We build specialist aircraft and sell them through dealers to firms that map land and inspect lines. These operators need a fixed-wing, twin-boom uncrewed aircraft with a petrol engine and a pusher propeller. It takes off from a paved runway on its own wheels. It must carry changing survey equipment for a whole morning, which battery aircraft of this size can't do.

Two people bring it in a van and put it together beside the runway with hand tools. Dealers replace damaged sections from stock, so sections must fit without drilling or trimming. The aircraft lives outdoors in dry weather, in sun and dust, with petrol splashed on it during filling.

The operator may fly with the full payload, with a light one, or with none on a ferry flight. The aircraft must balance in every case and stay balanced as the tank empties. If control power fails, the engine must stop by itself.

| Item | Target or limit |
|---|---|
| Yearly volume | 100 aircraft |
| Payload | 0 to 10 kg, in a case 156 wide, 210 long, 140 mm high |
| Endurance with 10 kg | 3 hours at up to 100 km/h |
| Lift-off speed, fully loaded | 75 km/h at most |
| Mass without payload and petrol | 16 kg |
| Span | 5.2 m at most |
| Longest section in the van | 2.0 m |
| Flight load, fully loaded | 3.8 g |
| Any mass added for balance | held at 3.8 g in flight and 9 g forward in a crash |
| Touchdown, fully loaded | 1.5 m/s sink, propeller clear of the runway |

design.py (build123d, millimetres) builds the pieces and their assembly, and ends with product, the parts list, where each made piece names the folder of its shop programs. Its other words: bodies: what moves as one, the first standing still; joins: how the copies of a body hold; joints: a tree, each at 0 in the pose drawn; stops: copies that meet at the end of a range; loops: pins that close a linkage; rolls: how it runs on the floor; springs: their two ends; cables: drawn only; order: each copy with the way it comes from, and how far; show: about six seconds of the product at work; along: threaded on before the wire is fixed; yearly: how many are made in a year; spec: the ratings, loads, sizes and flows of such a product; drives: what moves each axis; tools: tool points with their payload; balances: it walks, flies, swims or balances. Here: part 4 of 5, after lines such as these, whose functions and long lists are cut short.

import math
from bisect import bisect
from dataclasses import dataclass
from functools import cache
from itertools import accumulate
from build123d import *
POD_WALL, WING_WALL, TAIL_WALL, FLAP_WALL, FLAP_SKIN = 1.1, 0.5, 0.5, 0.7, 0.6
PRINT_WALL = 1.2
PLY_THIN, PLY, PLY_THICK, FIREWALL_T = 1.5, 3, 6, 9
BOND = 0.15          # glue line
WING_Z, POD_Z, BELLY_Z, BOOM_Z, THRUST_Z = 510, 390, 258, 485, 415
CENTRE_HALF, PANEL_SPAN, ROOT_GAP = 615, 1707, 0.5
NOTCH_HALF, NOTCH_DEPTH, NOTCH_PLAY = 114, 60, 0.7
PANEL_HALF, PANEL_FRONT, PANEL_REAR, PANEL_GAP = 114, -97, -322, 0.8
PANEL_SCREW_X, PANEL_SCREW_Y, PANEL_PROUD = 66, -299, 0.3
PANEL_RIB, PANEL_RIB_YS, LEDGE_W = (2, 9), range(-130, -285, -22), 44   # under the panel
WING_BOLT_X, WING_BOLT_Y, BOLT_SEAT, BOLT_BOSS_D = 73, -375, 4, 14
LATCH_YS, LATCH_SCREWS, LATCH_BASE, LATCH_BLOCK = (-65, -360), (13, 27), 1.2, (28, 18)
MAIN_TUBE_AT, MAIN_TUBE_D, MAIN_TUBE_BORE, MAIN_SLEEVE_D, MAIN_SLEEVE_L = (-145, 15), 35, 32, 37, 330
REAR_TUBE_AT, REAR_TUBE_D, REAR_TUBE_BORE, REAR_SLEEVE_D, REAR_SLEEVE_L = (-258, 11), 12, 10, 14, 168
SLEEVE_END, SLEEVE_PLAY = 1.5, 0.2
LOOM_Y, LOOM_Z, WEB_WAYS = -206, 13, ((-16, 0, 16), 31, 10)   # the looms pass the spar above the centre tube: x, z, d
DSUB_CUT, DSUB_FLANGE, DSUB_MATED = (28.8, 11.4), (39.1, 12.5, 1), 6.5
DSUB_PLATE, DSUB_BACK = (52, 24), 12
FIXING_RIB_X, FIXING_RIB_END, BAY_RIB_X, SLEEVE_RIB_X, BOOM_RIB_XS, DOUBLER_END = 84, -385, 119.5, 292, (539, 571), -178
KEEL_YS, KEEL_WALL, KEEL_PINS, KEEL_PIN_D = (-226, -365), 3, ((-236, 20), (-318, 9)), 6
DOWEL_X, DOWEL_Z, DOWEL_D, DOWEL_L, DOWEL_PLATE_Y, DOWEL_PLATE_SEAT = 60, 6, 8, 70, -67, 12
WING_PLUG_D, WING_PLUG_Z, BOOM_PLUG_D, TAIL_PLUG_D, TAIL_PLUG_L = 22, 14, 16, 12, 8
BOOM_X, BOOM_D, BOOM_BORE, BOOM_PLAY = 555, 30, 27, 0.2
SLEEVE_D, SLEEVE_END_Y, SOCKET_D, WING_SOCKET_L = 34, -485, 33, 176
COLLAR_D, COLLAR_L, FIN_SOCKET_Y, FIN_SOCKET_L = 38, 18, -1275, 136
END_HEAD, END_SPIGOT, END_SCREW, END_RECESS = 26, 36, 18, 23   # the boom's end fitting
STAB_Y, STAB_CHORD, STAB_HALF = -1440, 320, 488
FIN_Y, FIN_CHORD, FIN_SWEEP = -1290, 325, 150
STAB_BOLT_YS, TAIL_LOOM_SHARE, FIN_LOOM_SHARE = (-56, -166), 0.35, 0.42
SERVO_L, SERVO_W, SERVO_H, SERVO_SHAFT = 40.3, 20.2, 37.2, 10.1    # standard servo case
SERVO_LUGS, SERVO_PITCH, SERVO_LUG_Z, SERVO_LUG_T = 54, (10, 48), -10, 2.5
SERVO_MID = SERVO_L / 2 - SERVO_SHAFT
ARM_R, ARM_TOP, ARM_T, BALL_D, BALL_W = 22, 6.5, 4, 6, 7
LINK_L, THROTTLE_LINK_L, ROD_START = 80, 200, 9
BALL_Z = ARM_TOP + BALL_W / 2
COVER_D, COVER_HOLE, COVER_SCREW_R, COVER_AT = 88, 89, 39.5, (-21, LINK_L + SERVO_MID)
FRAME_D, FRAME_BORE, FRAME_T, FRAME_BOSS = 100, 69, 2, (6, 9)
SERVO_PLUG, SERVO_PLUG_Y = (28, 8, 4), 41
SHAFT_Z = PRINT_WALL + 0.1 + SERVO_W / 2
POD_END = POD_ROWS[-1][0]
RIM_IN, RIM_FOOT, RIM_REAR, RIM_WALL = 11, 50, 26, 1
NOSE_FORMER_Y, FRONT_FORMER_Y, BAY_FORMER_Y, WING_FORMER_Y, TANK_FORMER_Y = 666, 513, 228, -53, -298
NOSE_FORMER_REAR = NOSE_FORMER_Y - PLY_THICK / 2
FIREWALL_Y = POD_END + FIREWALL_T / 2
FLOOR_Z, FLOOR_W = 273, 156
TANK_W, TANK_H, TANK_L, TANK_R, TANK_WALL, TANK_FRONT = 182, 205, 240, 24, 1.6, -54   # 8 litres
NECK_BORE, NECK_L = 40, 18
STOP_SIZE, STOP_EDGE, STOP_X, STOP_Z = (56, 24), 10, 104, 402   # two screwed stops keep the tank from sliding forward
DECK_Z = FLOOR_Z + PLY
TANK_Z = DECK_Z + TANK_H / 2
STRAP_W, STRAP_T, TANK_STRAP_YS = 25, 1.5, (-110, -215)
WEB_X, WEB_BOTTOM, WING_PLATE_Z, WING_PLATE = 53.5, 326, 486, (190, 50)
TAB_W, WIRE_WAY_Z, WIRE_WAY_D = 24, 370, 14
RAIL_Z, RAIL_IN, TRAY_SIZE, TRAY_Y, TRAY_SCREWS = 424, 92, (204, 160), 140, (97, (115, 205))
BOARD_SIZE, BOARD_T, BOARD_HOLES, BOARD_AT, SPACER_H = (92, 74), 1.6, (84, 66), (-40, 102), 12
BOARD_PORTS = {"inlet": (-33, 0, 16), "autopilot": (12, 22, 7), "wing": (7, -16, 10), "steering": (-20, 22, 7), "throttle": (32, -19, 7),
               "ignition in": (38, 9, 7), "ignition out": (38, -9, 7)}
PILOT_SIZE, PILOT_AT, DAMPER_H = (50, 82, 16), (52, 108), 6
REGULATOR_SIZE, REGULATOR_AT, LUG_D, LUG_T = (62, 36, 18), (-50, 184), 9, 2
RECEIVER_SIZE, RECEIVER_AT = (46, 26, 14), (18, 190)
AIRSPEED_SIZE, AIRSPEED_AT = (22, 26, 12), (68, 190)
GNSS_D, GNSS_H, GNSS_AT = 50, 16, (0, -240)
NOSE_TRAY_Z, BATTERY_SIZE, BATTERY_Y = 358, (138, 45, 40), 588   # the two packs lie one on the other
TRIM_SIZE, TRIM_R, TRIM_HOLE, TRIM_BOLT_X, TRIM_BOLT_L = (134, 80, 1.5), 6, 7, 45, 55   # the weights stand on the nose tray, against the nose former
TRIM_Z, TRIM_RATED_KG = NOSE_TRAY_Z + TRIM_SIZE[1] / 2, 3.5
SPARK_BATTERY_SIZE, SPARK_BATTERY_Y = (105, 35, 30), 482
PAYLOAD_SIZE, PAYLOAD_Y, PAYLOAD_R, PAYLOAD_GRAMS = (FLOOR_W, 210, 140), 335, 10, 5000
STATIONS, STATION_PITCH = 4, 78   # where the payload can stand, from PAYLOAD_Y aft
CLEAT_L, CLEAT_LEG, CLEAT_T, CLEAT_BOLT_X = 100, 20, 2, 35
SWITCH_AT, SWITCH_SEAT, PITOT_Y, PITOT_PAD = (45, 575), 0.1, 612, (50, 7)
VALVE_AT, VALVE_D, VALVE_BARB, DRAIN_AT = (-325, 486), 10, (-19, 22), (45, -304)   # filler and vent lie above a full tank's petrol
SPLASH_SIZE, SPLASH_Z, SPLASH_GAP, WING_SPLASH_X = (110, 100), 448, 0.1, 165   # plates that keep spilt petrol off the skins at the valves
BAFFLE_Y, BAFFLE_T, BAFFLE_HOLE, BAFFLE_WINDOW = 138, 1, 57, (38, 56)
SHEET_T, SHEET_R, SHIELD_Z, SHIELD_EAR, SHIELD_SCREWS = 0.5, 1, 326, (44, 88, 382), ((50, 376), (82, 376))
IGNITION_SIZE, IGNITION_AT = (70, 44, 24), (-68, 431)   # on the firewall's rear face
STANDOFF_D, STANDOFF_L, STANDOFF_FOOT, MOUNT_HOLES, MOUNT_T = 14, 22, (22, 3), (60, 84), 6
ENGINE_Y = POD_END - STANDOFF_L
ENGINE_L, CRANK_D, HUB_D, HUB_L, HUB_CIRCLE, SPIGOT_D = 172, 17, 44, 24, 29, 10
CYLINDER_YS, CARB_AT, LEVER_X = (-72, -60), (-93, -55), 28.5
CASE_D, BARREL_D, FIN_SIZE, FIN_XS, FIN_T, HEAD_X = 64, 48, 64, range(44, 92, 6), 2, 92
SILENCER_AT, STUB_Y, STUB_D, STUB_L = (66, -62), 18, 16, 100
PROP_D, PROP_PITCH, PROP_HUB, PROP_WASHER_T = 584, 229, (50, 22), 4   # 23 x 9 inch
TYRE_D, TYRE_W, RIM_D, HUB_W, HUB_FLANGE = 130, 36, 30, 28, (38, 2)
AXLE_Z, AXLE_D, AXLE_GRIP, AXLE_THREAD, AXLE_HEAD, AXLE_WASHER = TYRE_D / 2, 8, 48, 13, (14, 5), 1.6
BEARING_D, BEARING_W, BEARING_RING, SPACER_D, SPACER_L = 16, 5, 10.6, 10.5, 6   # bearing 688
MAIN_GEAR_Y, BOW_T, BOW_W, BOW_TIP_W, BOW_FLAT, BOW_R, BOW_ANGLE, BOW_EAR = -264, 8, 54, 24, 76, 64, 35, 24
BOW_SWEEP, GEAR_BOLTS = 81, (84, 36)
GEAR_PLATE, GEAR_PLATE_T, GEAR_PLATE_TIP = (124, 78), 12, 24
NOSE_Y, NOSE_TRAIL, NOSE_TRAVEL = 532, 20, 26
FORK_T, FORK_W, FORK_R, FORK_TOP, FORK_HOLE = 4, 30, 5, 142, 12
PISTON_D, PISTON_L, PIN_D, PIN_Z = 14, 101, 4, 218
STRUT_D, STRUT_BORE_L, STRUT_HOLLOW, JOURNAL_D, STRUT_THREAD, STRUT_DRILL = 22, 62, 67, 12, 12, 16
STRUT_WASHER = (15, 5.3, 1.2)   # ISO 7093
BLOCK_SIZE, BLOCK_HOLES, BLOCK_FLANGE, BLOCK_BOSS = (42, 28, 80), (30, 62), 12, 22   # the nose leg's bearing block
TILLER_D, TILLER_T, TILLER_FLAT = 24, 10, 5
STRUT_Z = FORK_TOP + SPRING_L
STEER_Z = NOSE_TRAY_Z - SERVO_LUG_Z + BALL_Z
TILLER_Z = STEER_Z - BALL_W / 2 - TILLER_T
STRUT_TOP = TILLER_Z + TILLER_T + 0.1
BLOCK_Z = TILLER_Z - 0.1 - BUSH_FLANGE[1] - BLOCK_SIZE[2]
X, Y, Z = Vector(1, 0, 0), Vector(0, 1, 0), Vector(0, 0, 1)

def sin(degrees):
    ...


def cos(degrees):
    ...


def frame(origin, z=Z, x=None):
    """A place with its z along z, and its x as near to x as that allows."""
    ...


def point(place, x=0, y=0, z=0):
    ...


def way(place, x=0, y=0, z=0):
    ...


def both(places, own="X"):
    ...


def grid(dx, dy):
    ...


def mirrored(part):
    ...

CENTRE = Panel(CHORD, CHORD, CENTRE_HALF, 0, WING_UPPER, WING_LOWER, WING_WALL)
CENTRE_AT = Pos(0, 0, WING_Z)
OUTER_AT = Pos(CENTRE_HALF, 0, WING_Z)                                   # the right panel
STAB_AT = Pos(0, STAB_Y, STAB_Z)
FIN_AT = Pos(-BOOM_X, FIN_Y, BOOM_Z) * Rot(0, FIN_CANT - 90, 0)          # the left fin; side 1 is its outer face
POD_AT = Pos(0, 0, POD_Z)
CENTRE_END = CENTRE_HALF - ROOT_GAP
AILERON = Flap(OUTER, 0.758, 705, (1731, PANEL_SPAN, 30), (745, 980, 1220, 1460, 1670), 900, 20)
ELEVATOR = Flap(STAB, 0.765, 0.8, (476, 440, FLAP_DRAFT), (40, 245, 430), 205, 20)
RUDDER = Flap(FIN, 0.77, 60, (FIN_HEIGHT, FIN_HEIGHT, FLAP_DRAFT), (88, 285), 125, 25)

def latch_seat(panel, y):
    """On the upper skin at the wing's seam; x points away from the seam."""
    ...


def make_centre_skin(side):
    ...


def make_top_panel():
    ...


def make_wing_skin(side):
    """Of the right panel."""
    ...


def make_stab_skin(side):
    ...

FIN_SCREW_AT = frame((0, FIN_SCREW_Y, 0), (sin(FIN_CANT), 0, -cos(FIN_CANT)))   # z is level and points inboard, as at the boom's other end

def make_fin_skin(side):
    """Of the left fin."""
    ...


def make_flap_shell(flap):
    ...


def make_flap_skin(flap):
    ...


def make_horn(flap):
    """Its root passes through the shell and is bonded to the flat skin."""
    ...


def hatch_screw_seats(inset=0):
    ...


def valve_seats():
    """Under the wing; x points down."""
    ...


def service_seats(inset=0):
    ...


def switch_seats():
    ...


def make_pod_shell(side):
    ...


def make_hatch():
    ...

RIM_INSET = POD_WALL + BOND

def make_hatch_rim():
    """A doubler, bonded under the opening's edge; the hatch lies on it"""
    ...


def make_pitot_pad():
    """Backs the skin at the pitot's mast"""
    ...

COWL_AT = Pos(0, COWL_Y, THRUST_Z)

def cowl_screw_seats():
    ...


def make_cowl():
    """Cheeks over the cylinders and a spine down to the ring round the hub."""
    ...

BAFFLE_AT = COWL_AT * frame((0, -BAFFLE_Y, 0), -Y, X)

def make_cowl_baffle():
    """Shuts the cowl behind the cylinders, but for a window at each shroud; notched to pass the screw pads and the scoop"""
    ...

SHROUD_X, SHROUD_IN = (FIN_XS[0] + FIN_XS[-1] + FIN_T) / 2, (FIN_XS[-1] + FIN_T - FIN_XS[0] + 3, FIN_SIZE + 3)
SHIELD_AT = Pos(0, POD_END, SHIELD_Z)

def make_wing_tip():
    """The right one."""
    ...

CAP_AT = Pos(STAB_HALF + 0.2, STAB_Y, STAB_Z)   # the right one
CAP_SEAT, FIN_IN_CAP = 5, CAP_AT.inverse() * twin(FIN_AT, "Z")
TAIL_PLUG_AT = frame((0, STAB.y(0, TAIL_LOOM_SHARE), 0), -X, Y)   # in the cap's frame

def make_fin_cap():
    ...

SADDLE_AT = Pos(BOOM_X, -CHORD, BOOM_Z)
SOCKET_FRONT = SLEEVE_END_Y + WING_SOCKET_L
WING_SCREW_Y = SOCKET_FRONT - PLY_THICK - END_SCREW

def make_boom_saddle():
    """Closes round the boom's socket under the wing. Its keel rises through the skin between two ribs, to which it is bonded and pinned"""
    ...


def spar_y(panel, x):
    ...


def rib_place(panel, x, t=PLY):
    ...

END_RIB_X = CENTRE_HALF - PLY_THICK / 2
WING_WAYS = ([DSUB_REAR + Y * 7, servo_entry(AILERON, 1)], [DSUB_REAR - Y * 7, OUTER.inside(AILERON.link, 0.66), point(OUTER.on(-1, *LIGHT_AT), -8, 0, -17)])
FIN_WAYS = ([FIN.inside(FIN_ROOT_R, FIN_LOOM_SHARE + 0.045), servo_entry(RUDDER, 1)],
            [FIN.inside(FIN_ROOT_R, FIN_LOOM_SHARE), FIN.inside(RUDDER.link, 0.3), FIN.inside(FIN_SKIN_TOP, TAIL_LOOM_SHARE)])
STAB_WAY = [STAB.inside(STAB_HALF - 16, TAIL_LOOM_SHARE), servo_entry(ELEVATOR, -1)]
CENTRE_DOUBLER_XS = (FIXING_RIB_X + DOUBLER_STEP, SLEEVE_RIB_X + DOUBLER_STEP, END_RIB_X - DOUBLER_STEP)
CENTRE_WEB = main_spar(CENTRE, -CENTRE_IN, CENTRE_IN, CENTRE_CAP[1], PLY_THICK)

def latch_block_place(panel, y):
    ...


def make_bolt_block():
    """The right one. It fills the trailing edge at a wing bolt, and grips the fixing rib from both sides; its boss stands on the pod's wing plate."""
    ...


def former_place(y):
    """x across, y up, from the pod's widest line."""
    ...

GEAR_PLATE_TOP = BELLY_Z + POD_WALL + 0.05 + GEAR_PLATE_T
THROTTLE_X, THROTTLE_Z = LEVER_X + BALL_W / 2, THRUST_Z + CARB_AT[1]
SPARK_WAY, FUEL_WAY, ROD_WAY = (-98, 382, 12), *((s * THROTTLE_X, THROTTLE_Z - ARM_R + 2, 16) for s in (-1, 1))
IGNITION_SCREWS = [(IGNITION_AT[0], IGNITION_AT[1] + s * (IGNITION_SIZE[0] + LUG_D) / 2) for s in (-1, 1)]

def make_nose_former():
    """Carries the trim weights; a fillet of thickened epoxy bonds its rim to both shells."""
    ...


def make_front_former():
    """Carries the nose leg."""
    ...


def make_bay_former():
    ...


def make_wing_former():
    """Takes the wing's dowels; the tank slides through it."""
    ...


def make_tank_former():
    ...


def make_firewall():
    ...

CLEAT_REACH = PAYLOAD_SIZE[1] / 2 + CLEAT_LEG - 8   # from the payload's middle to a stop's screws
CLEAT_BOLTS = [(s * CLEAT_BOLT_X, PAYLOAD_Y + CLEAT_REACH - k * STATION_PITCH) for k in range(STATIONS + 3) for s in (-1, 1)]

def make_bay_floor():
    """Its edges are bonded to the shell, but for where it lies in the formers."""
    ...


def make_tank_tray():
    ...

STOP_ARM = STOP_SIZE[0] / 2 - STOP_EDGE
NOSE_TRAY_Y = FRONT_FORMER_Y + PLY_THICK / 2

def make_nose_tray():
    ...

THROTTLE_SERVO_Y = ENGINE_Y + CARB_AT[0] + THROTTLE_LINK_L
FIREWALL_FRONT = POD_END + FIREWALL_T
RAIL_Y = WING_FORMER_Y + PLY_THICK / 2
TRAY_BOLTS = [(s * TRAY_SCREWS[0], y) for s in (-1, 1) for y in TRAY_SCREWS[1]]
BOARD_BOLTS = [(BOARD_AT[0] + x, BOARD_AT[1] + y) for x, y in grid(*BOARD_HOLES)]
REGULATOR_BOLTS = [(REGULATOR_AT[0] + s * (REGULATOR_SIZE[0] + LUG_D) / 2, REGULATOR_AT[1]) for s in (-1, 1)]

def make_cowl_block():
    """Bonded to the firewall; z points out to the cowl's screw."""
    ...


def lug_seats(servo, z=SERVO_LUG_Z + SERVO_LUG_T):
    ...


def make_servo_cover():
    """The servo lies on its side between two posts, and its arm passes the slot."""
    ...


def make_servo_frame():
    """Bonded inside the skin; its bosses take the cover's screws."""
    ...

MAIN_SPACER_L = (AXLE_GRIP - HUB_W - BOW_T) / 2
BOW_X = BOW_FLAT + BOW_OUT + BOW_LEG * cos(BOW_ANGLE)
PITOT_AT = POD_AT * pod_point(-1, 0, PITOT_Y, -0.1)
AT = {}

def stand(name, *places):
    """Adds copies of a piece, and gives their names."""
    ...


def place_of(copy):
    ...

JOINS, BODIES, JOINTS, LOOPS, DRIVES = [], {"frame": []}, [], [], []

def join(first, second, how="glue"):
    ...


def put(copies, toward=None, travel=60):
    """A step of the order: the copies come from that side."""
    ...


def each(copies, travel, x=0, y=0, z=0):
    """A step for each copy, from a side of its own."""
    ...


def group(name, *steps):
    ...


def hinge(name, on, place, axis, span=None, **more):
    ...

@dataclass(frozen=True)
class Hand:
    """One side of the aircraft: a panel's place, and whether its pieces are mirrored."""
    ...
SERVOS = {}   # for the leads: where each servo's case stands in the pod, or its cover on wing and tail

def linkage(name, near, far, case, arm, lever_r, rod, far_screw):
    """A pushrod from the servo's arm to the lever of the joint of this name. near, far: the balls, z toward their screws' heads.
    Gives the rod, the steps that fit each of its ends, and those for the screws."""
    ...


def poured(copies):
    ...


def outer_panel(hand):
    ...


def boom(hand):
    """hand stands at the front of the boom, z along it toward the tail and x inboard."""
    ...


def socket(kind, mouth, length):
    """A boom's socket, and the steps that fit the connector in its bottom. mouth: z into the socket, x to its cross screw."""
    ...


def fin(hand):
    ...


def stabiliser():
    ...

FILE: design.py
def centre_wing():
    at = lambda place: CENTRE_AT * place
    lower, upper = stand("Centre lower skin", CENTRE_AT), stand("Centre upper skin", CENTRE_AT)
    foam = stand("Right centre foam", CENTRE_AT) + stand("Left centre foam", CENTRE_AT)
    caps, web = stand("Centre spar cap", *(at(CENTRE_WEB.cap_place(s)) for s in (-1, 1))), stand("Centre spar web", at(CENTRE_WEB.place))
    ribs_at = lambda *xs: both([at(rib_place(CENTRE, x)) for x in xs], "Z")
    fixing, bay, thick, ends = (stand(f"{name} rib", *ribs_at(x)) for name, x in (("Fixing", FIXING_RIB_X), ("Bay", BAY_RIB_X), ("Sleeve", SLEEVE_RIB_X), ("End", END_RIB_X)))
    booms, doublers = stand("Boom rib", *ribs_at(*BOOM_RIB_XS)), stand("Centre doubler", *ribs_at(*CENTRE_DOUBLER_XS))
    tube = stand("Centre tube", at(frame((-CENTRE_END, *MAIN_TUBE_AT), X)))
    stops = stand("Joiner stop", *both(at(frame((CENTRE_END - (MAIN_JOINER_L + PLY) / 2, *MAIN_TUBE_AT), X))))
    small = stand("Rear sleeve", *both(at(frame((CENTRE_END, *REAR_TUBE_AT), -X))))
    sockets = stand("Panel receptacle", *both(at(frame((CENTRE_HALF + DSUB_FLANGE[2], LOOM_Y, LOOM_Z), X, Y))))
    board = stand("Dowel plate", at(frame((0, DOWEL_PLATE_Y, 0), -Y, X)))
    dowels = stand("Wing dowel", *both(at(frame((DOWEL_X, WING_FORMER_Y + PLY_THICK / 2 + 2, DOWEL_Z), -Y))))
    plug = stand("Wing plug", at(frame((0, -NOTCH_DEPTH, WING_PLUG_Z), Y)))
    block = stand("Right bolt block", at(Pos(0, WING_BOLT_Y, 0))) + stand("Left bolt block", at(Pos(0, WING_BOLT_Y, 0)))
    ledge = stand("Panel ledge", at(CENTRE.on(1, 0, PANEL_SCREW_Y, WING_WALL + BOND + PLY / 2)) * Pos(0, -LEDGE_W / 4))
    seats = both(at(CENTRE.on(1, PANEL_SCREW_X, PANEL_SCREW_Y)))
    nuts = stand("Nut plate", *(seat * Pos(0, 0, -WING_WALL - BOND - PLY) for seat in seats))
    gnss = stand("Satellite receiver", at(CENTRE.on(-1, *GNSS_AT, WING_WALL + 0.1) * Rot(180, 0, 0)))
    splash = stand("Wing splash plate", *both(at(CENTRE.on(-1, WING_SPLASH_X, VALVE_AT[0], -SPLASH_GAP - PRINT_WALL / 2))))
    blocks = stand("Latch block", *both([at(latch_block_place(CENTRE, y)) for y in LATCH_YS], "Y"))
    saddles, pins = stand("Boom saddle", *both(SADDLE_AT)), stand("Keel pin", *both([at(frame((BOOM_X - KEEL_PIN_L / 2, *pin), X)) for pin in KEEL_PINS]))
    panel, tongue = stand("Top panel", CENTRE_AT), stand("Panel tongue", at(CENTRE.on(1, 0, PANEL_FRONT, WING_WALL + 0.2 + PLY / 2)))
    screws = stand("Hatch screw, nylon patch", *(seat * Pos(0, 0, PANEL_PROUD) for seat in seats))
    ribs = fixing + bay + thick + booms + ends
    join(lower + upper, ribs + board + block + foam)
    join(lower, upper + caps[:1] + saddles + gnss + splash)
    join(upper, caps[1:] + blocks + ledge)
    join(web, caps + dowels)
    join(web + tube, ribs + doublers + foam)
    for host, doubler in zip(fixing + thick + ends, doublers):
        join([host], [doubler])
    join(fixing, board + ledge)
    join(board, dowels + plug)
    join(ledge, nuts)
    join(tube, stops)
    join(panel, tongue)
    steps = []
    for k, (name, s) in enumerate((("right wing socket", 1), ("left wing socket", -1))):
        join([fixing[k]], [block[k]])
        join([ends[k]], [small[k], sockets[k]])
        join(booms[k::2], [small[k], saddles[k], *pins[k::2]])
        sleeve, fitted = socket("Wing socket", frame((s * BOOM_X, SLEEVE_END_Y, BOOM_Z), Y, X * -s), WING_SOCKET_L)
        join([saddles[k]], sleeve + pins[k::2])
        steps += group(name, put(sleeve), fitted) + put([f"@{name}"], -Y, 130)
    lid = {"put": ["@top panel"], "turn": {"at": list(at(CENTRE.on(1, 0, PANEL_FRONT)).position), "axis": [1, 0, 0], "angle": -90}, "path": [[0, 0, 40]]}
    return group("centre wing", put(lower), put(caps[:1] + gnss, Z, 60), put(web, Z, 70), put(ribs, Z, 70), put(board + block + doublers, Z, 70), put(saddles + splash, -Z, 70), each(pins, KEEL_PIN_L + 5, z=-1),
                 put(tube, X, 2 * CENTRE_HALF + 5), each(stops, MAIN_SLEEVE_L + 5, z=1), each(small, REAR_SLEEVE_L + 5, z=-1), each(sockets, 20, z=1), put(caps[1:], Z, 20),
                 group("ledge", put(ledge), each(nuts, 10, z=-1)), put(["@ledge"], Z, 40), group("centre upper skin", put(upper), put(blocks, -Z, 60)), put(["@centre upper skin"], Z, 70),
                 poured(foam), put(dowels + plug, Y, 80), steps, group("top panel", put(panel), put(tongue, -Z, 30)), [lid], each(screws, 12, z=1))


def wheel(name, on, middle, head):
    """middle: the wheel's middle, z toward the axle's head, which bears at head. Gives its steps."""
    hub, tyre = stand("Wheel hub", middle * Pos(0, 0, -HUB_W / 2)), stand("Tyre", middle)
    seats = [middle * Pos(0, 0, z) for z in (-HUB_W / 2, HUB_W / 2 - BEARING_W)]
    outer, inner = stand("Bearing outer ring", *seats), stand("Bearing inner ring", *seats)
    spacer = stand("Bearing spacer", middle * Pos(0, 0, BEARING_W - HUB_W / 2))
    kind, gap = ("Main spacer", MAIN_SPACER_L) if on == "frame" else ("Axle spacer", SPACER_L)
    rings = stand(kind, *(middle * Pos(0, 0, z) for z in (-HUB_W / 2 - gap, HUB_W / 2)))
    axle, washer, nut = (stand(piece, middle * frame((0, 0, head - z), -Z)) for piece, z in (("Axle", 0), ("Axle washer", AXLE_GRIP), ("Axle nut", AXLE_GRIP + AXLE_WASHER)))
    BODIES[name] = hub + tyre + outer
    BODIES[on] += inner + spacer + rings + axle + washer + nut
    join(hub, outer, "press")
    join(hub, tyre)
    out = way(middle, z=1)
    hinge(name, on, middle, X)
    steps = group(name, put(hub), put([outer[0], inner[0]], -out, 10), put(spacer, out, 30), put([outer[1], inner[1]], out, 10), put(tyre, -out, 40))
    aside = out if on == "frame" else -Z
    return steps + put(rings[:1], aside, 30) + put([f"@{name}"], aside, 100) + put(rings[1:], aside, 30) + put(axle, out, 68) + put(washer, -out, 20) + put(nut, -out, 20)


def main_gear():
    bow = stand("Gear bow", Pos(0, MAIN_GEAR_Y, BELLY_Z))
    bolts = stand("Gear bolt, nylon patch", *(frame((x, MAIN_GEAR_Y + y, BELLY_Z - BOW_T), -Z) for x, y in grid(*GEAR_BOLTS)))
    reach_x = HUB_W / 2 + MAIN_SPACER_L
    wheels = [wheel(f"{name} wheel", "frame", middle, reach_x) for name, middle in zip(("right", "left"), both(frame((BOW_X + reach_x, MAIN_GEAR_Y - BOW_SWEEP, AXLE_Z), X)))]
    return group("main gear", put(bow), *wheels) + put(["@main gear"], -Z, 30) + put(bolts, -Z, 25)


def nose_gear(servo, arm):
    at = lambda z: Pos(0, NOSE_Y, z)
    fork = stand("Right fork leg", at(FORK_TOP)) + stand("Left fork leg", at(FORK_TOP))
    piston, spring, strut = stand("Nose piston", at(FORK_TOP)), stand("Nose spring", at(FORK_TOP)), stand("Nose strut", at(STRUT_Z))
    pin = stand("Strut pin", at(PIN_Z) * frame((-STRUT_D / 2, 0, 0), X))
    tiller = stand("Tiller", at(TILLER_Z))
    grub = stand("Tiller screw, thread lock", at(TILLER_Z + TILLER_T / 2) * frame((TILLER_FLAT + 6, 0, 0), X))
    washer, keeper = stand("Strut washer", at(STRUT_TOP)), stand("Strut screw, thread lock", at(STRUT_TOP + STRUT_WASHER[2]))
    BODIES["steering"], BODIES["nose leg"] = strut + tiller + grub + washer + keeper + spring, fork + piston + pin
    join(fork, piston, "weld")
    join(fork[:1], fork[1:], "weld")
    join(piston, pin, "press")
    hinge("steering", "frame", at(BLOCK_Z), Z, 30)
    JOINTS.append({"name": "nose leg", "type": "slide", "on": "steering", "moves": "nose leg", "at": [0, NOSE_Y, PIN_Z], "axis": [0, 0, 1], "range": [0, NOSE_TRAVEL]})
    bar, ends, screws = linkage("steering", at(STEER_Z) * Pos(-LINK_L, ARM_R), at(STEER_Z) * Pos(0, ARM_R), servo, arm, ARM_R, "Pushrod", "Link screw, thread lock")
    leg = group("nose leg", put(piston), put(fork[:1], X, 10), put(fork[1:], -X, 10), put(spring, Z, PISTON_L + 5), put(strut, Z, 50), put(pin, X, 25),
                wheel("nose wheel", "nose leg", frame((0, NOSE_Y - NOSE_TRAIL, AXLE_Z), X), AXLE_GRIP / 2))
    steps = leg + put(["@nose leg"], -Z, 135) + put(tiller, Z, 20) + put(washer, Z, 10) + put(keeper, Z, 15) + put(grub, X, 12)
    return steps + group("steering rod", put(bar), *ends) + [{"put": ["@steering rod"], "path": [[0, 0, 20], [LINK_L / 2, 0, 0], [0, 0, 200]]}] + screws


ENGINE_AT = Pos(0, ENGINE_Y, THRUST_Z)
HUB_AT = ENGINE_AT * frame((0, -ENGINE_L, 0), -Y, Z)
PLUG_SEATS = [ENGINE_AT * frame((s * HEAD_X, y, 0), X * s, -Z * s) for s, y in zip((1, -1), CYLINDER_YS)]


def power_plant(servo, arm):
    """Gives the steps for the throttle rod, for the engine, and for the propeller."""
    engine, crank = stand("Engine", ENGINE_AT), stand("Crankshaft", HUB_AT)
    spindle = ENGINE_AT * frame((LEVER_X, *CARB_AT), X, -Z)
    lever = stand("Throttle lever", spindle)
    cans = stand("Silencer", *(ENGINE_AT * Pos(s * SILENCER_AT[0], y, -FIN_SIZE / 2 - 2) for s, y in zip((1, -1), CYLINDER_YS)))
    caps = stand("Plug cap", *PLUG_SEATS)
    posts = stand("Engine standoff", *(ENGINE_AT * frame((x, 0, z), Y) for x, z in grid(*MOUNT_HOLES)))
    bolts = stand("Engine bolt, thread lock", *(ENGINE_AT * frame((x, -MOUNT_T, z), -Y) for x, z in grid(*MOUNT_HOLES)))
    prop, washer = stand("Propeller", HUB_AT), stand("Propeller washer", HUB_AT * Pos(0, 0, PROP_HUB[1] + PROP_WASHER_T / 2))
    screws = stand("Propeller bolt, thread lock", *(HUB_AT * Rot(0, 0, a) * Pos(HUB_CIRCLE / 2, 0, PROP_HUB[1] + PROP_WASHER_T) for a in range(45, 360, 90)))
    BODIES["propeller"], BODIES["throttle"] = crank + prop + washer + screws, [*lever]
    hinge("propeller", "frame", HUB_AT, -Y)
    hinge("throttle", "frame", spindle, X, 37.5)
    DRIVES.append({"joint": "propeller", "by": engine + crank, "rated": 5.6, "peak": 6, "speed": 8500 * 6})
    ball = spindle * Pos(ARM_R, 0, BALL_W / 2)
    bar, ends, pins = linkage("throttle", frame(ball.position + Y * THROTTLE_LINK_L, -X), ball, servo, arm, ARM_R, "Throttle rod", "Link screw, thread lock")
    shields = stand("Right heat shield", SHIELD_AT) + stand("Left heat shield", SHIELD_AT)
    unit = stand("Ignition unit", frame((IGNITION_AT[0], POD_END, IGNITION_AT[1]), -Y, Z))
    seats = both([frame((x, POD_END - SHEET_T, z), -Y) for x, z in SHIELD_SCREWS]) + [frame((x, POD_END - LUG_T, z), -Y) for x, z in IGNITION_SCREWS]
    tappers = stand("Firewall screw", *seats)
    rod = group("throttle rod", put(bar), ends[0]) + put(["@throttle rod"], Y, 130) + pins[:1] + ends[1]
    steps = put(shields + unit, -Y, 20) + put(tappers, -Y, 15) + put(posts, -Y, 20)
    steps += [{"put": engine + crank + lever + cans + caps, "path": [[0, 0, 80], [0, -140, 0]]}] + put(bolts, -Y, 45) + pins[1:]
    return rod, steps, put(prop, -Y, 40) + put(washer, -Y, 10) + put(screws, -Y, 45)


TRAY_TOP = RAIL_Z + 2 * PLY
BOARD_Z = TRAY_TOP + SPACER_H
STOPPER_AT = frame((0, TANK_FRONT - TANK_L - NECK_L, TANK_Z), -Y, X)
FILTER_AT = frame((PLY / 2 - WEB_X, -372, 392), X, Y)


def bolted(screw, nut, seats, grip):
    """The steps for a screw and its nut at each seat."""
    screws, nuts = stand(screw, *seats), stand(nut, *(seat * frame((0, 0, -grip), -Z) for seat in seats))
    return put(screws, way(seats[0], z=1), 12) + put(nuts, way(seats[0], z=-1), 8)

def avionics():
    tray = stand("Avionics tray", Pos(0, TRAY_Y, TRAY_TOP - PLY / 2))
    spacers, board = stand("Board spacer", *(Pos(*c, TRAY_TOP) for c in BOARD_BOLTS)), stand("Power board", Pos(*BOARD_AT, BOARD_Z))
    under = stand("Hatch screw, nylon patch", *(frame((*c, TRAY_TOP - PLY), -Z) for c in BOARD_BOLTS))
    over = stand("Hatch screw, nylon patch", *(Pos(*c, BOARD_Z + BOARD_T) for c in BOARD_BOLTS))
    dampers = stand("Autopilot damper", *(Pos(PILOT_AT[0] + x, PILOT_AT[1] + y, TRAY_TOP) for x, y in grid(PILOT_SIZE[0] - 14, PILOT_SIZE[1] - 14)))
    pilot = stand("Autopilot", Pos(*PILOT_AT, TRAY_TOP + DAMPER_H))
    units = [stand(name, Pos(*at, TRAY_TOP))[0] for name, at in (("Servo regulator", REGULATOR_AT), ("Radio receiver", RECEIVER_AT), ("Airspeed sensor", AIRSPEED_AT))]
    screws = stand("Mounting screw", *(Pos(*c, TRAY_TOP) for c in TRAY_BOLTS))
    join(tray, dampers + units[1:])
    join(pilot, dampers)
    steps = group("avionics", put(tray), put(spacers + dampers + units, Z, 20), put(under, -Z, 12), put(board + pilot, Z, 20), put(over, Z, 12),
                  bolted("Mounting screw", "Lock nut", [Pos(*c, TRAY_TOP + LUG_T) for c in REGULATOR_BOLTS], LUG_T + PLY))
    return steps + [{"put": ["@avionics"], "path": [[0, 0, 2], [0, 130, 0], [0, 0, 160]]}] + put(screws, Z, 12)


def pod():
    """Gives the steps up to the wing, and those after it."""
    lower, upper = stand("Pod lower shell", POD_AT), stand("Pod upper shell", POD_AT)
    nose, front, bay, wing, tank_former, firewall = (stand(name, former_place(y)) for name, y in (
        ("Nose former", NOSE_FORMER_Y), ("Front former", FRONT_FORMER_Y), ("Bay former", BAY_FORMER_Y), ("Wing former", WING_FORMER_Y), ("Tank former", TANK_FORMER_Y), ("Firewall", FIREWALL_Y)))
    floor, tray = stand("Bay floor", Pos(0, WING_FORMER_Y, FLOOR_Z + PLY / 2)), stand("Tank tray", Pos(0, TANK_FORMER_Y + PLY / 2, FLOOR_Z + PLY / 2))
    shelf = stand("Nose tray", Pos(0, NOSE_TRAY_Y, NOSE_TRAY_Z - PLY / 2))
    webs = stand("Side web", *both(frame((WEB_X, FIREWALL_FRONT, WEB_BOTTOM), X, Y), "Z"))
    seat = stand("Wing plate", Pos(0, FIREWALL_FRONT, WING_PLATE_Z + PLY_THICK / 2))
    wing_nuts = stand("Wing nut plate", *both(Pos(WING_BOLT_X, WING_BOLT_Y, WING_PLATE_Z)))
    pad = stand("Gear plate", Pos(0, MAIN_GEAR_Y, GEAR_PLATE_TOP - GEAR_PLATE_T / 2))
    gear_nuts = stand("Blind nut", *(frame((x, MAIN_GEAR_Y + y, GEAR_PLATE_TOP), -Z) for x, y in grid(*GEAR_BOLTS)))
    engine_nuts = stand("Blind nut", *(frame((x, FIREWALL_FRONT, THRUST_Z + z), -Y) for x, z in grid(*MOUNT_HOLES)))
    rails = stand("Tray rail", *both(Pos(RAIL_IN, RAIL_Y, RAIL_Z + PLY / 2), "Z"))
    rail_nuts = stand("Nut plate", *(Pos(*c, RAIL_Z) for c in TRAY_BOLTS))
    rim, hatch = stand("Hatch rim", POD_AT), stand("Hatch", POD_AT)
    placard = stand("Loading placard", POD_AT)
    hatch_nuts = stand("Nut plate", *(POD_AT * place for place in hatch_screw_seats(RIM_INSET + RIM_WALL + 0.2)))
    hatch_screws = stand("Hatch screw, nylon patch", *(POD_AT * place for place in hatch_screw_seats()))
    block = stand("Nose block", Pos(0, NOSE_Y, BLOCK_Z))
    bushes = stand("Nose bush", Pos(0, NOSE_Y, BLOCK_Z), frame((0, NOSE_Y, BLOCK_Z + BLOCK_SIZE[2]), -Z))
    bolt_seats = [frame((x, NOSE_TRAY_Y - PLY_THICK, BLOCK_Z + BLOCK_SIZE[2] / 2 + z), -Y) for x, z in grid(*BLOCK_HOLES)]
    washers, bolts = stand("Block washer", *bolt_seats), stand("Block bolt, thread lock", *(place * Pos(0, 0, 0.8) for place in bolt_seats))
    SERVOS["steering"] = frame((-LINK_L, NOSE_Y, STEER_Z - BALL_Z), Z, -Y)
    SERVOS["throttle"] = frame((THROTTLE_X + BALL_Z, THROTTLE_SERVO_Y, THROTTLE_Z), -X, -Z)
    steer, throttle = stand("Servo", SERVOS["steering"]), stand("Servo", SERVOS["throttle"])
    steer_arm, throttle_arm = stand("Servo arm", SERVOS["steering"] * Rot(0, 0, 180)), stand("Servo arm", SERVOS["throttle"])
    steer_bolts, throttle_bolts = (bolted("Servo bolt", "Servo nut", lug_seats(SERVOS[name]), SERVO_LUG_T + PLY) for name in ("steering", "throttle"))
    fuel_filter = stand("Fuel filter", FILTER_AT)
    switches = [stand(name, POD_AT * seat * Pos(0, 0, SWITCH_SEAT / 2))[0] for name, seat in zip(("Ignition switch", "Flight switch"), switch_seats())]
    switch_nuts = stand("Switch nut", *map(place_of, switches))
    pitot, backing = stand("Pitot tube", PITOT_AT), stand("Pitot pad", POD_AT)
    valves = [stand(name, POD_AT * seat)[0] for name, seat in zip(("Filler valve", "Vent valve"), valve_seats())]
    splash = stand("Right splash plate", POD_AT) + stand("Left splash plate", POD_AT)
    valve_nuts = stand("Valve nut", *(place_of(valve) * Pos(0, 0, SPLASH_GAP + PRINT_WALL) for valve in valves))
    strips = stand("Right seam strip", POD_AT) + stand("Left seam strip", POD_AT)
    cover, cover_screws = stand("Service cover", POD_AT), stand("Hatch screw, nylon patch", *(POD_AT * place for place in service_seats(-0.35 - PRINT_WALL)))
    cover_nuts = stand("Nut plate", *(POD_AT * place for place in service_seats(POD_WALL + 0.3)))
    grommets = [stand(name, frame((x, POD_END, z), Y))[0] for name, (x, z, _) in (("Ignition grommet", SPARK_WAY), ("Fuel grommet", FUEL_WAY), ("Rod seal", ROD_WAY))]
    socket_copy = stand("Wing receptacle", frame((0, -NOTCH_DEPTH, WING_Z + WING_PLUG_Z), -Y))
    tank, stopper = stand("Fuel tank", Pos(0, TANK_FRONT - TANK_L / 2, TANK_Z)), stand("Tank stopper", STOPPER_AT)
    clunk = stand("Fuel clunk", Pos(0, TANK_FRONT - TANK_L * 0.6, DECK_Z + TANK_WALL))
    stops = stand("Tank stop", *both(frame((STOP_X - STOP_ARM, WING_FORMER_Y + PLY_THICK, STOP_Z), Y, X), "Y"))
    stop_seats = both(frame((STOP_X, WING_FORMER_Y + 1.5 * PLY_THICK, STOP_Z), Y))
    stop_washers, stop_bolts = stand("Block washer", *stop_seats), stand("Block bolt, thread lock", *(place * Pos(0, 0, 0.8) for place in stop_seats))
    stop_nuts = stand("Stop nut", *(place * Pos(0, 0, -2 * PLY_THICK) for place in stop_seats))
    straps = stand("Tank strap", *(frame((0, y, DECK_Z), -Y, X) for y in TANK_STRAP_YS))
    packs = stand("Flight battery", *(Pos(0, BATTERY_Y, NOSE_TRAY_Z + k * BATTERY_SIZE[2]) for k in range(2)))
    # The same two bolts, patched along their whole thread, clamp any stack of weights: their spare length runs on into the empty nose
    weight = stand("Trim weight", frame((0, NOSE_FORMER_REAR - TRIM_SIZE[2] / 2, TRIM_Z), -Y))
    trim_seats = both(frame((TRIM_BOLT_X, NOSE_FORMER_REAR - TRIM_SIZE[2], TRIM_Z), -Y))
    trim_washers, trim_bolts = stand("Trim washer", *trim_seats), stand("Trim bolt, nylon patch", *(place * Pos(0, 0, 1.6) for place in trim_seats))
    trim_nuts = stand("Trim nut", *(place * Pos(0, 0, -TRIM_SIZE[2] - PLY_THICK) for place in trim_seats))
    spark = stand("Ignition battery", Pos(0, SPARK_BATTERY_Y, DECK_Z))
    bands = stand("Battery strap", frame((0, BATTERY_Y, NOSE_TRAY_Z), X, Y)) + stand("Ignition battery strap", frame((0, SPARK_BATTERY_Y, DECK_Z), X, Y))
    stations = [frame((0, PAYLOAD_Y - k * STATION_PITCH, DECK_Z), -Y, X) for k in range(STATIONS)]
    payload = stand("Payload", Pos(0, PAYLOAD_Y, DECK_Z))
    belts = stand("Payload strap", *stations[:2]) + stand("Stowed payload strap", *stations[2:])   # at least two of the four lie round the case at each station
    cleats = stand("Payload stop", *(place_of(payload[0]) * Rot(0, 0, turn) * Pos(0, PAYLOAD_SIZE[1] / 2) for turn in (0, 180)))
    cleat_screws = stand("Stop screw, nylon patch", *(Pos(x, PAYLOAD_Y + y, DECK_Z + CLEAT_T) for x, y in grid(2 * CLEAT_BOLT_X, 2 * CLEAT_REACH)))
    floor_nuts = stand("Floor nut plate", *(Pos(*at, FLOOR_Z) for at in CLEAT_BOLTS))
    cowl, cowl_screws = stand("Cowl", COWL_AT), stand("Hatch screw, nylon patch", *(COWL_AT * place for place in cowl_screw_seats()))
    lugs = stand("Cowl block", *(COWL_AT * place * Pos(0, 0, -2.5) for place in cowl_screw_seats()))
    baffle = stand("Cowl baffle", BAFFLE_AT)
    shrouds = [stand(f"{name} shroud", COWL_AT * frame((s * SHROUD_X, 0.05 - BAFFLE_Y, 0), Y, X))[0] for name, s in (("Right", 1), ("Left", -1))]
    inserts = stand("Cowl insert", *map(place_of, lugs))

    join(lower, nose + front + bay + wing + tank_former + firewall + pad + upper + pitot + backing + strips + cover_nuts + shelf)
    join(pitot, backing)
    join(upper, nose + wing + tank_former + firewall + rim + rails + strips + splash)
    join(floor, front + bay + wing + lower + floor_nuts)
    join(tray + pad, wing + tank_former)
    join(shelf, nose + front)
    join(webs, tank_former + firewall + seat)
    join(firewall, seat + lugs)
    join(rails, bay + wing)
    join(rails[:1], rail_nuts[2:])
    join(rails[1:], rail_nuts[:2])
    join(rim, hatch_nuts)
    join(hatch, placard)
    join(baffle, cowl + shrouds)
    join(clunk, tank, "rests")
    join(wing, socket_copy)
    join(webs[1:], fuel_filter)
    for host, nuts in ((seat, wing_nuts), (pad, gear_nuts), (firewall, engine_nuts), (wing, stop_nuts), (nose, trim_nuts)):
        join(host, nuts)
    for host, nuts in ((block, bushes), (tank, stopper), *(([a], [b]) for a, b in zip(lugs, inserts))):
        join(host, nuts, "press")   # the stopper is expanded by its own screw, and the inserts are set hot
    for ties, load in ((straps, tank), (bands[:1], packs), (bands[1:], spark)):
        join(ties, load, "tie")     # the straps close by hook and loop
    for board, ties in ((tray, straps), (shelf, bands[:1]), (floor, bands[1:] + belts)):   # bonded underneath, so that they stay when opened
        join(board, ties)

    rod, engine, propeller = power_plant(throttle, throttle_arm)
    rear = group("engine bay", put(firewall), put(engine_nuts, Y, 12), put(grommets, -Y, 15), group("throttle web", put(webs[:1]), put(throttle + throttle_arm, -X, 40), throttle_bolts),
                 put(["@throttle web"], Y, 20), rod, put(webs[1:], Y, 20), put(fuel_filter, X, 20), put(seat, Y, 20), put(wing_nuts, -Z, 10),
                 put(tank_former, Y, 10), put(tray, Y, 10), put(lugs, -Y, 20), each(inserts, 10, z=1))
    steps = rear + group("nose block", put(block), each(bushes, 20, z=-1))
    steps += group("frame", put(floor), put(front, Y, 15), put(["@nose block"], Y, 10), put(washers, -Y, 10), put(bolts, -Y, 20), put(shelf, Y, 40), put(nose, Y, 10), put(trim_nuts, Y, 10),
                   put(steer + steer_arm, Z, 40), steer_bolts, put(bay, -Z, 160), put(wing, -Y, 10), put(stop_nuts, -Y, 10), put(["@engine bay"], -Y, 10), put(rails, Z, 10),
                   put(rail_nuts + floor_nuts, -Z, 10), put(strips[:1], X, 20), put(strips[1:], -X, 20))
    steps += put(lower) + group("gear plate", put(pad), put(gear_nuts, Z, 10)) + put(["@gear plate"], Z, 140) + each(switches, 25, z=-1) + each(switch_nuts, 18, z=1)
    steps += put(backing, Z, 140) + each(pitot, 15, z=1) + each(cover_nuts, 10, z=-1) + put(["@frame"], Z, 150)
    steps += group("deck", put(upper), put(rim, -Z, 170), put(splash[:1], X, 20), put(splash[1:], -X, 20), each(hatch_nuts + valves, 10, z=-1), each(valve_nuts, 10, z=1)) + put(["@deck"], Z, 170) + put(socket_copy, -Y, 20)
    steps += main_gear() + nose_gear(steer, steer_arm) + engine
    steps += group("tank", put(tank), [{"put": clunk, "path": [[0, 0, TANK_H / 2 - 14], [0, -TANK_L * 0.6, 0]]}], put(stopper, -Y, 20)) + [{"put": ["@tank"], "path": [[0, 552, 0], [0, 0, 300]]}, {"put": straps, "in_place": "wound"}]
    steps += [{"put": [copy], "path": [[0, 25, 0], [-s * 60, 0, 0], [0, 180, 0], [0, 0, 200]]} for copies in (stops, stop_washers, stop_bolts) for copy, s in zip(copies, (1, -1))]
    steps += put(cover, -Z, 30) + each(cover_screws, 12, z=1)
    steps += [{"put": [copy], "path": [[0, -90, 0], [0, 0, 200]]} for copy in weight + trim_washers + trim_bolts]
    steps += [{"put": [pack], "path": [[0, 0, 30], [0, -20, 0], [0, 0, 200]]} for pack in packs] + put(spark + cleats, Z, 300) + put(cleat_screws, Z, 12) + put(payload, Z, 300)
    steps += [{"put": bands + belts, "in_place": "wound"}] + avionics()
    last = group("cowl", put(cowl), put(baffle, Y, 150), put(shrouds, Y, 150)) + put(["@cowl"], -Y, 220) + each(cowl_screws, 15, z=1)
    return steps, last + propeller + group("hatch", put(hatch), put(placard, -Z, 30)) + put(["@hatch"], Z, 60) + each(hatch_screws, 12, z=1)


def aircraft():
    """The order of assembly."""
    steps, last = pod()
    seats = both(CENTRE_AT * Pos(WING_BOLT_X, WING_BOLT_Y, BOLT_SEAT))
    steps += centre_wing() + [{"put": ["@centre wing"], "path": [[0, -12.8, 0], [0, 0, 80]]}]
    steps += put(stand("Wing washer", *seats), Z, 15) + put(stand("Wing bolt, nylon patch", *(seat * Pos(0, 0, 1.6) for seat in seats)), Z, 40)
    for hand in (Hand(name, frame((BOOM_X, SOCKET_FRONT - PLY_THICK, BOOM_Z), -Y, -X), name == "left") for name in ("right", "left")):
        steps += boom(hand)
    steps += each(stand("Boom screw, nylon patch", *both(frame((BOOM_X - SOCKET_D / 2, WING_SCREW_Y, BOOM_Z), -X))), 15, z=1)
    tail_bolts = stand("Tail bolt, nylon patch", *both([CAP_AT * frame((CAP_SEAT, y, 0), X) for y in STAB_BOLT_YS]))
    steps += group("tail", stabiliser(), put(["@stabiliser"]), fin(Hand("right", FIN_AT, True)), put(["@right fin"], X, 40),
                   fin(Hand("left", FIN_AT, False)), put(["@left fin"], -X, 40), each(tail_bolts, 35, z=1))
    steps += put(["@tail"], -Y, FIN_SOCKET_L + 10) + each(stand("Boom screw, nylon patch", *both(FIN_AT * FIN_SCREW_AT * Pos(0, 0, SOCKET_D / 2))), 15, z=1)
    for hand in (Hand("right", OUTER_AT, False), Hand("left", OUTER_AT, True)):
        tubes = stand("Main joiner", hand(frame((-MAIN_JOINER_L / 2, *MAIN_TUBE_AT), X))) + stand("Rear joiner", hand(frame((-REAR_JOINER_L / 2, *REAR_TUBE_AT), X)))
        steps += put(tubes, hand.way(1), MAIN_SLEEVE_L + 5) + outer_panel(hand) + put([f"@{hand.name} panel"], hand.way(1), MAIN_SLEEVE_L + 5)
    latches = both([CENTRE_AT * latch_seat(CENTRE, y) for y in LATCH_YS], "Y")
    steps += each(stand("Wing latch", *latches), 15, z=1) + each(stand("Latch screw", *(seat * Pos(x, 0, LATCH_BASE) for seat in latches for x in LATCH_SCREWS)), 15, z=1)
    return steps + last


MAIN_JOINER_L, REAR_JOINER_L = (2 * (length - SLEEVE_END) for length in (MAIN_SLEEVE_L, REAR_SLEEVE_L))
KEEL_PIN_L = BOOM_RIB_XS[1] - BOOM_RIB_XS[0] + PLY_THICK
BOOM_L = SOCKET_FRONT - FIN_SOCKET_Y + FIN_SOCKET_L - 2 * (PLY_THICK + END_HEAD)
ORDER = aircraft()


# ================================================================ leads and hoses
CABLES = []
LEAD, POWER, HOSE = "black rubber", "red rubber", "yellow rubber"


def cable(d, finish, *way_points):
    """Each is a point, or a point and the direction there."""
    points = [Vector(p[0] if len(p) == 2 else p) for p in map(tuple, way_points)]
    chords = [(b - a).normalized() for a, b in zip(points, points[1:])]
    ways = [Vector(p[1]) if len(p) == 2 else a + b for p, a, b in zip(map(tuple, way_points), chords[:1] + chords, chords + chords[-1:])]
    CABLES.append({"d": d, "finish": finish, "through": [["frame", [round(v, 2) for v in p], [round(v, 3) for v in w.normalized()]] for p, w in zip(points, ways)]})


def pair(d, apart, *way_points, finishes=(POWER, LEAD)):
    """Two leads or hoses, side by side."""
    for finish, s in zip(finishes, (1, -1)):
        cable(d, finish, *((Vector(p[0]) + apart * s, p[1]) if len(p) == 2 else Vector(p) + apart * s for p in way_points))


def leaving(copy, x, y, z, toward):
    """A terminal of a copy, and the way out of it, in the piece's own frame."""
    return point(place_of(copy), x, y, z), way(place_of(copy), *toward)


def entering(copy, x, y, z, toward):
    at, out = leaving(copy, x, y, z, toward)
    return at, -out


def port(name, toward=Z):
    x, y, high = BOARD_PORTS[name]
    return Vector(BOARD_AT[0] + x, BOARD_AT[1] + y, BOARD_Z + BOARD_T + high), toward


def over(name, dx, dy, rise, toward):
    return port(name)[0] + Vector(dx, dy, rise), toward


def servo_plug(name, s):
    """Lays a servo's own lead to its plug, in a loop that lets the cover out. Gives the plug's other end, where the loom arrives along s."""
    cover, level = SERVOS[name], PRINT_WALL + FRAME_T + SERVO_PLUG[2] / 2
    at = lambda x, y, z, *toward: (cover.point(x, y, z), cover.way(*toward))
    side = -COVER_AT[0] - BALL_Z + 4 - SERVO_H
    loop = [at(23, 42, 14, 0, 0, 1), at(14, 43, 23, -1), at(side + 14, 42, 18, -1, -0.2, -0.3)] if s > 0 else [at(-34, 42, level, -1, 0.2), at(-43, 52, 7, 0, 1), at(-33, 61, 10, 1), at(side, 50, SHAFT_Z, 0, -1)]
    cable(2.5, LEAD, at(s * SERVO_PLUG[0] / 2, SERVO_PLUG_Y, level, s), *loop, at(side, SERVO_L / 2, SHAFT_Z, 0, -1))
    return at(-s * SERVO_PLUG[0] / 2, SERVO_PLUG_Y, level, s)


def pod_leads():
    top, front = TRAY_TOP + REGULATOR_SIZE[2] / 2, REGULATOR_AT[1] + REGULATOR_SIZE[1] / 2
    low_way = lambda x, z, s: ((x, FRONT_FORMER_Y, z), Y * s)
    side_way = lambda s: [((s * 108, WING_FORMER_Y + 8, WIRE_WAY_Z), -Y), ((s * 108, WING_FORMER_Y - 8, WIRE_WAY_Z), -Y), ((s * 100, TANK_FORMER_Y + 20, WIRE_WAY_Z), -Y), ((s * 100, TANK_FORMER_Y - 4, WIRE_WAY_Z), -Y)]
    for k, z in enumerate((394, 414)):
        pair(3, Z * 1.7, leaving(f"Flight battery-{k + 1}", -BATTERY_SIZE[0] / 2, 8, z - NOSE_TRAY_Z - k * BATTERY_SIZE[2], -X), ((-86, BATTERY_Y - 12, z), -Y), low_way(-88 - 6 * k, z + 4, -1),
             (-94 - 6 * k, 400, 422), ((-64 - 10 * k, 240, top), -Y), ((-64 - 10 * k, front, top), -Y))
    cable(2.5, LEAD, leaving("Flight switch-1", 0, 0, -18.1, -Z), ((-46, 556, 304), -Y), low_way(-58, 305, -1), (-90, 470, 340), (-90, 330, 415), ((-52, 235, top), -Y), ((-52, front, top), -Y))
    pair(3.5, X * 2, leaving("Servo regulator-1", -23, -REGULATOR_SIZE[1] / 2, 9, -Y), over("inlet", 0, 20, 20, -Y), port("inlet", -Z))
    cable(2.5, POWER, leaving("Servo regulator-1", 18, -REGULATOR_SIZE[1] / 2, 9, -Y), ((-16, 151, 441), X), entering("Autopilot-1", -PILOT_SIZE[0] / 2, 36, 8, -X))
    # Steering and throttle: three cores in a braided sleeve
    cable(3.5, LEAD, port("steering"), over("steering", 4, 14, 14, Y), (-44, 220, 458), (-86, 330, 426), (-86, 470, 320), low_way(-68, 298, 1),
          (point(SERVOS["steering"], z=-SERVO_H), Z))
    throttle = SERVOS["throttle"]
    cable(3.5, LEAD, port("throttle"), over("throttle", 4, -14, 14, -Y), (20, 35, 445), (84, -5, 395), *side_way(1), ((101, -352, 366), -Y), ((88, -368, 362), -X),
          (point(throttle, 0, SERVO_MID + SERVO_L / 2, 4 - SERVO_H), Y))
    cable(4, LEAD, port("autopilot"), over("autopilot", 16, 0, 16, X), entering("Autopilot-1", -PILOT_SIZE[0] / 2, 14, 10, -X))
    for name, size, x in (("Radio receiver", RECEIVER_SIZE, -20), ("Airspeed sensor", AIRSPEED_SIZE, 14)):
        cable(2, LEAD, leaving(f"{name}-1", 6, -size[1] / 2, 8, -Y), entering("Autopilot-1", x, PILOT_SIZE[1] / 2, 6, Y))
    cable(6, LEAD, port("wing"), over("wing", 4, -26, 34, Z * 0.6 - Y), entering("Wing receptacle-1", -3, 0, -14, -Z))
    cable(3, LEAD, leaving("Autopilot-1", 0, -PILOT_SIZE[1] / 2, 9, -Y), (26, 10, 490), entering("Wing receptacle-1", 4, 0, -14, -Z))
    pair(3, X * 2.2, leaving("Airspeed sensor-1", 0, AIRSPEED_SIZE[1] / 2, 7, Y), (95, 320, 415), (95, 470, 344), low_way(62, 313, 1), ((16, 590, 318), Y - X * 0.8),
         entering("Pitot tube-1", 0, 0, -10, -Z), finishes=("clear", "clear"))   # total and static pressure

    # Ignition: battery, switch, cut-out on the board, ignition unit, plugs and Hall sensor
    cable(3, POWER, leaving("Ignition battery-1", SPARK_BATTERY_SIZE[0] / 2, -4, 14, X), ((67, 494, 296), Y + Z * 0.3), low_way(66, 300, 1), ((48, 560, 308), Y), entering("Ignition switch-1", 4, 0, -18.1, -Z))
    cable(3, POWER, leaving("Ignition switch-1", -4, 0, -18.1, -Z), ((43, 552, 305), -Y), low_way(57, 305, -1), (87, 468, 330), (87, 330, 422), (20, 215, 462), over("ignition in", 0, 16, 16, -Y), port("ignition in", -Z))
    cable(2, LEAD, leaving("Ignition battery-1", SPARK_BATTERY_SIZE[0] / 2, -10, 14, X), ((85, 450, 322), Z * 0.8 - Y), (84, 330, 416), (24, 215, 460),
          over("ignition in", 3, 16, 16, -Y), over("ignition in", 3, 0, 0, -Z))
    wall = [((SPARK_WAY[0], y, SPARK_WAY[1]), -Y) for y in (FIREWALL_FRONT + 2, POD_END - 2)]
    cable(3, POWER, port("ignition out"), over("ignition out", -6, -18, 24, -Y - X * 0.3), (-45, 30, 435), (-86, -8, 392), *side_way(-1), *wall,
          ((-102, POD_END - 16, 398), Z), entering("Ignition unit-1", -18, IGNITION_SIZE[1] / 2, 16, Y))
    cable(5, LEAD, leaving("Ignition unit-1", -16, 16, IGNITION_SIZE[2], Z), entering("Plug cap-2", 0, 26, 9, Y))
    cable(5, LEAD, leaving("Ignition unit-1", -8, -IGNITION_SIZE[1] / 2, 13, -Y), ((66, POD_END - 13, 422), X), entering("Plug cap-1", 0, 26, 9, Y))
    cable(2.5, LEAD, leaving("Ignition unit-1", 24, -12, IGNITION_SIZE[2], Z), (-48, -454, 458), (-10, -512, 462), entering("Engine-1", 0, -104, CASE_D / 2, Z + Y * 0.3))

    # Fuel: feed through the filter to the carburettor; filler and vent rise to their valves above the tank, so that neither can siphon
    tube = lambda turn: leaving("Tank stopper-1", 11 * cos(turn), 11 * sin(turn), 14, Z)
    cable(5, HOSE, tube(90), ((-2, -346, 410), Z), ((-23, -359, 434), -X - Y * 0.6), entering("Fuel filter-1", 0, 21, 8, Y))
    cable(5, HOSE, leaving("Fuel filter-1", 0, -21, 8, -Y), ((FUEL_WAY[0], FIREWALL_FRONT, FUEL_WAY[1]), -Y), ((FUEL_WAY[0], POD_END - 2, FUEL_WAY[1]), -Y), (-26, -460, 344), entering("Engine-1", -12, CARB_AT[0] + 17, CARB_AT[1] - 8, Y))
    for name, turn, s in (("Filler", 330, 1), ("Vent", 210, -1)):
        cable(5, HOSE, tube(turn), ((s * 23, -344, 388), Z + X * (0.6 * s)), ((s * WEB_X, -338, 421), X * s + Z * 0.5), entering(f"{name} valve-1", VALVE_BARB[1], 0, VALVE_BARB[0], X))

    # Inside the tank the feed ends in the clunk, the vent under the front of the roof and the filler on the floor
    inner = lambda turn: leaving("Tank stopper-1", 11 * cos(turn), 11 * sin(turn), -14, -Z)
    neck = lambda turn: (inner(turn)[0] + Y * 14, Y)
    middle = TANK_FRONT - TANK_L / 2
    cable(5, HOSE, inner(90), neck(90), entering("Fuel clunk-1", 0, 0, 24, Z))
    cable(5, HOSE, inner(210), neck(210), ((-20, TANK_FRONT - 36, DECK_Z + TANK_H - TANK_WALL - 2), Z + Y))
    cable(5, HOSE, inner(330), neck(330), ((30, middle, DECK_Z + TANK_WALL + 2), Y - Z))


def through(hand, path):
    """Along a way in the foam."""
    legs = [(a, b, (b - a).normalized()) for a, b in zip(path, path[1:])]
    return [(hand.point(*at), hand.way(*run)) for a, b, run in legs for at in (a + run * 8, b - run * 8)]


def over_tube(hand, x, start):
    """From the wing's plug through the spar, and over the centre tube."""
    return [(hand.point(start, -NOTCH_DEPTH - 12, WING_PLUG_Z), -Y), (hand.point(x, spar_y(CENTRE, 0), WEB_WAYS[1]), Z * 0.25 - Y),
            (hand.point(x, MAIN_TUBE_AT[0], MAIN_TUBE_AT[1] + MAIN_SLEEVE_D / 2 + 3), -Y)]


def side_leads(k, name):
    centre, outer, stab, fin_side = Hand(name, CENTRE_AT, k == 1), Hand(name, OUTER_AT, k == 1), Hand(name, STAB_AT, k == 1), Hand(name, FIN_AT, k == 0)
    loom = lambda s, end: [*over_tube(centre, WEB_WAYS[0][2] + 2.2 * s, 6 + 2.2 * s), *((centre.point(x, LOOM_Y + 2.5 * s, LOOM_Z), centre.way(1)) for x in (FIXING_RIB_X - 10, end))]
    cable(4, LEAD, *loom(1, CENTRE_HALF + DSUB_FLANGE[2] - DSUB_BACK))
    cable(4, LEAD, *loom(-1, BOOM_RIB_XS[0]), (centre.point(BOOM_X, KEEL_YS[0] - 4, 3), centre.way(0, -1, -0.5)), entering(f"Boom receptacle-{k + 1}", 0, 0, -14, -Z))
    for d, path, end in zip((2.5, 2), WING_WAYS, (servo_plug(f"{name} aileron", 1), entering(f"Navigation light-{k + 1}", 0, 0, -8, -Z))):
        cable(d, LEAD, (outer.point(*path[0]), outer.way(1)), *through(outer, path), end)
    cable(4, LEAD, leaving(f"Boom plug-{2 * k + 1}", 0, 0, -12, -Z), entering(f"Boom plug-{2 * k + 2}", 0, 0, -12, -Z))
    root = lambda x: (fin_side.point(x, FIN_SOCKET_Y - FIN_Y - FIN_SOCKET_L + PLY_THICK - 14, 0), -Y)
    cable(2.5, LEAD, root(-3), *through(fin_side, FIN_WAYS[0]), servo_plug(f"{name} rudder", 1))
    cable(2.5, LEAD, root(3), *through(fin_side, FIN_WAYS[1]), (stab.point(STAB_HALF + 14, TAIL_PLUG_AT.position.Y + 6, -8), Z - Y * 0.4), entering(f"Tail plug-{k + 1}", 0, 0, -TAIL_PLUG_L, -Z))
    cable(2.5, LEAD, leaving(f"Tail receptacle-{k + 1}", 0, 0, -14, -Z), *through(stab, STAB_WAY), servo_plug(f"{name} elevator", -1))


pod_leads()
side_leads(0, "right")
side_leads(1, "left")
cable(3, LEAD, *over_tube(Hand("middle", CENTRE_AT, False), 0, 0), ((0, GNSS_AT[1] + GNSS_D / 2, place_of("Satellite receiver-1").position.Z + 6), -Y))


def copies(name, piece):
    return [place * piece for place in AT[name]]


if __name__ == "__main__":
    assembly = Compound(children=[
        *copies("Pod lower shell", make_pod_shell(-1)),  # Pod lower shell
        *copies("Pod upper shell", make_pod_shell(1)),  # Pod upper shell
        *copies("Hatch", make_hatch()),  # Hatch
        *copies("Hatch rim", make_hatch_rim()),  # Hatch rim
        *copies("Centre lower skin", make_centre_skin(-1)),  # Centre lower skin
        *copies("Centre upper skin", make_centre_skin(1)),  # Centre upper skin
        *copies("Right wing lower skin", make_wing_skin(-1)),  # Right wing lower skin
        *copies("Right wing upper skin", make_wing_skin(1)),  # Right wing upper skin
        *copies("Left wing lower skin", mirrored(make_wing_skin(-1))),  # Left wing lower skin
        *copies("Left wing upper skin", mirrored(make_wing_skin(1))),  # Left wing upper skin
        *copies("Stabiliser lower skin", make_stab_skin(-1)),  # Stabiliser lower skin
        *copies("Stabiliser upper skin", make_stab_skin(1)),  # Stabiliser upper skin
        *copies("Left fin inner skin", make_fin_skin(-1)),  # Left fin inner skin
        *copies("Left fin outer skin", make_fin_skin(1)),  # Left fin outer skin

        *copies("Right fin inner skin", mirrored(make_fin_skin(-1))),  # Right fin inner skin
        *copies("Right fin outer skin", mirrored(make_fin_skin(1))),  # Right fin outer skin
        *copies("Right aileron shell", make_flap_shell(AILERON)),  # Right aileron shell
        *copies("Left aileron shell", mirrored(make_flap_shell(AILERON))),  # Left aileron shell
        *copies("Right elevator shell", make_flap_shell(ELEVATOR)),  # Right elevator shell
        *copies("Left elevator shell", mirrored(make_flap_shell(ELEVATOR))),  # Left elevator shell
        *copies("Left rudder shell", make_flap_shell(RUDDER)),  # Left rudder shell
        *copies("Right rudder shell", mirrored(make_flap_shell(RUDDER))),  # Right rudder shell
        *copies("Aileron skin", make_flap_skin(AILERON)),  # Aileron skin
        *copies("Elevator skin", make_flap_skin(ELEVATOR)),  # Elevator skin
        *copies("Rudder skin", make_flap_skin(RUDDER)),  # Rudder skin
        *copies("Aileron horn", make_horn(AILERON)),  # Aileron horn
        *copies("Elevator horn", make_horn(ELEVATOR)),  # Elevator horn
        *copies("Rudder horn", make_horn(RUDDER)),  # Rudder horn
        *copies("Cowl baffle", make_cowl_baffle()),  # Cowl baffle
        *copies("Top panel", make_top_panel()),  # Top panel
        *copies("Cowl", make_cowl()),  # Cowl
        *copies("Right wing tip", make_wing_tip()),  # Right wing tip
        *copies("Left wing tip", mirrored(make_wing_tip())),  # Left wing tip
        *copies("Right fin cap", make_fin_cap()),  # Right fin cap
        *copies("Left fin cap", mirrored(make_fin_cap())),  # Left fin cap
        *copies("Boom saddle", make_boom_saddle()),  # Boom saddle
        *copies("Servo cover", make_servo_cover()),  # Servo cover
        *copies("Mirrored servo cover", mirrored(make_servo_cover())),  # Mirrored servo cover
        *copies("Right bolt block", make_bolt_block()),  # Right bolt block
        *copies("Left bolt block", mirrored(make_bolt_block())),  # Left bolt block
        *copies("Cowl block", make_cowl_block()),  # Cowl block
        *copies("Servo frame", make_servo_frame()),  # Servo frame
        *copies("Pitot pad", make_pitot_pad()),  # Pitot pad
        *copies("Nose former", make_nose_former()),  # Nose former
        *copies("Front former", make_front_former()),  # Front former
        *copies("Bay former", make_bay_former()),  # Bay former
        *copies("Wing former", make_wing_former()),  # Wing former
        *copies("Tank former", make_tank_former()),  # Tank former
        *copies("Firewall", make_firewall()),  # Firewall
        *copies("Bay floor", make_bay_floor()),  # Bay floor
        *copies("Tank tray", make_tank_tray()),  # Tank tray
        *copies("Nose tray", make_nose_tray()),  # Nose tray
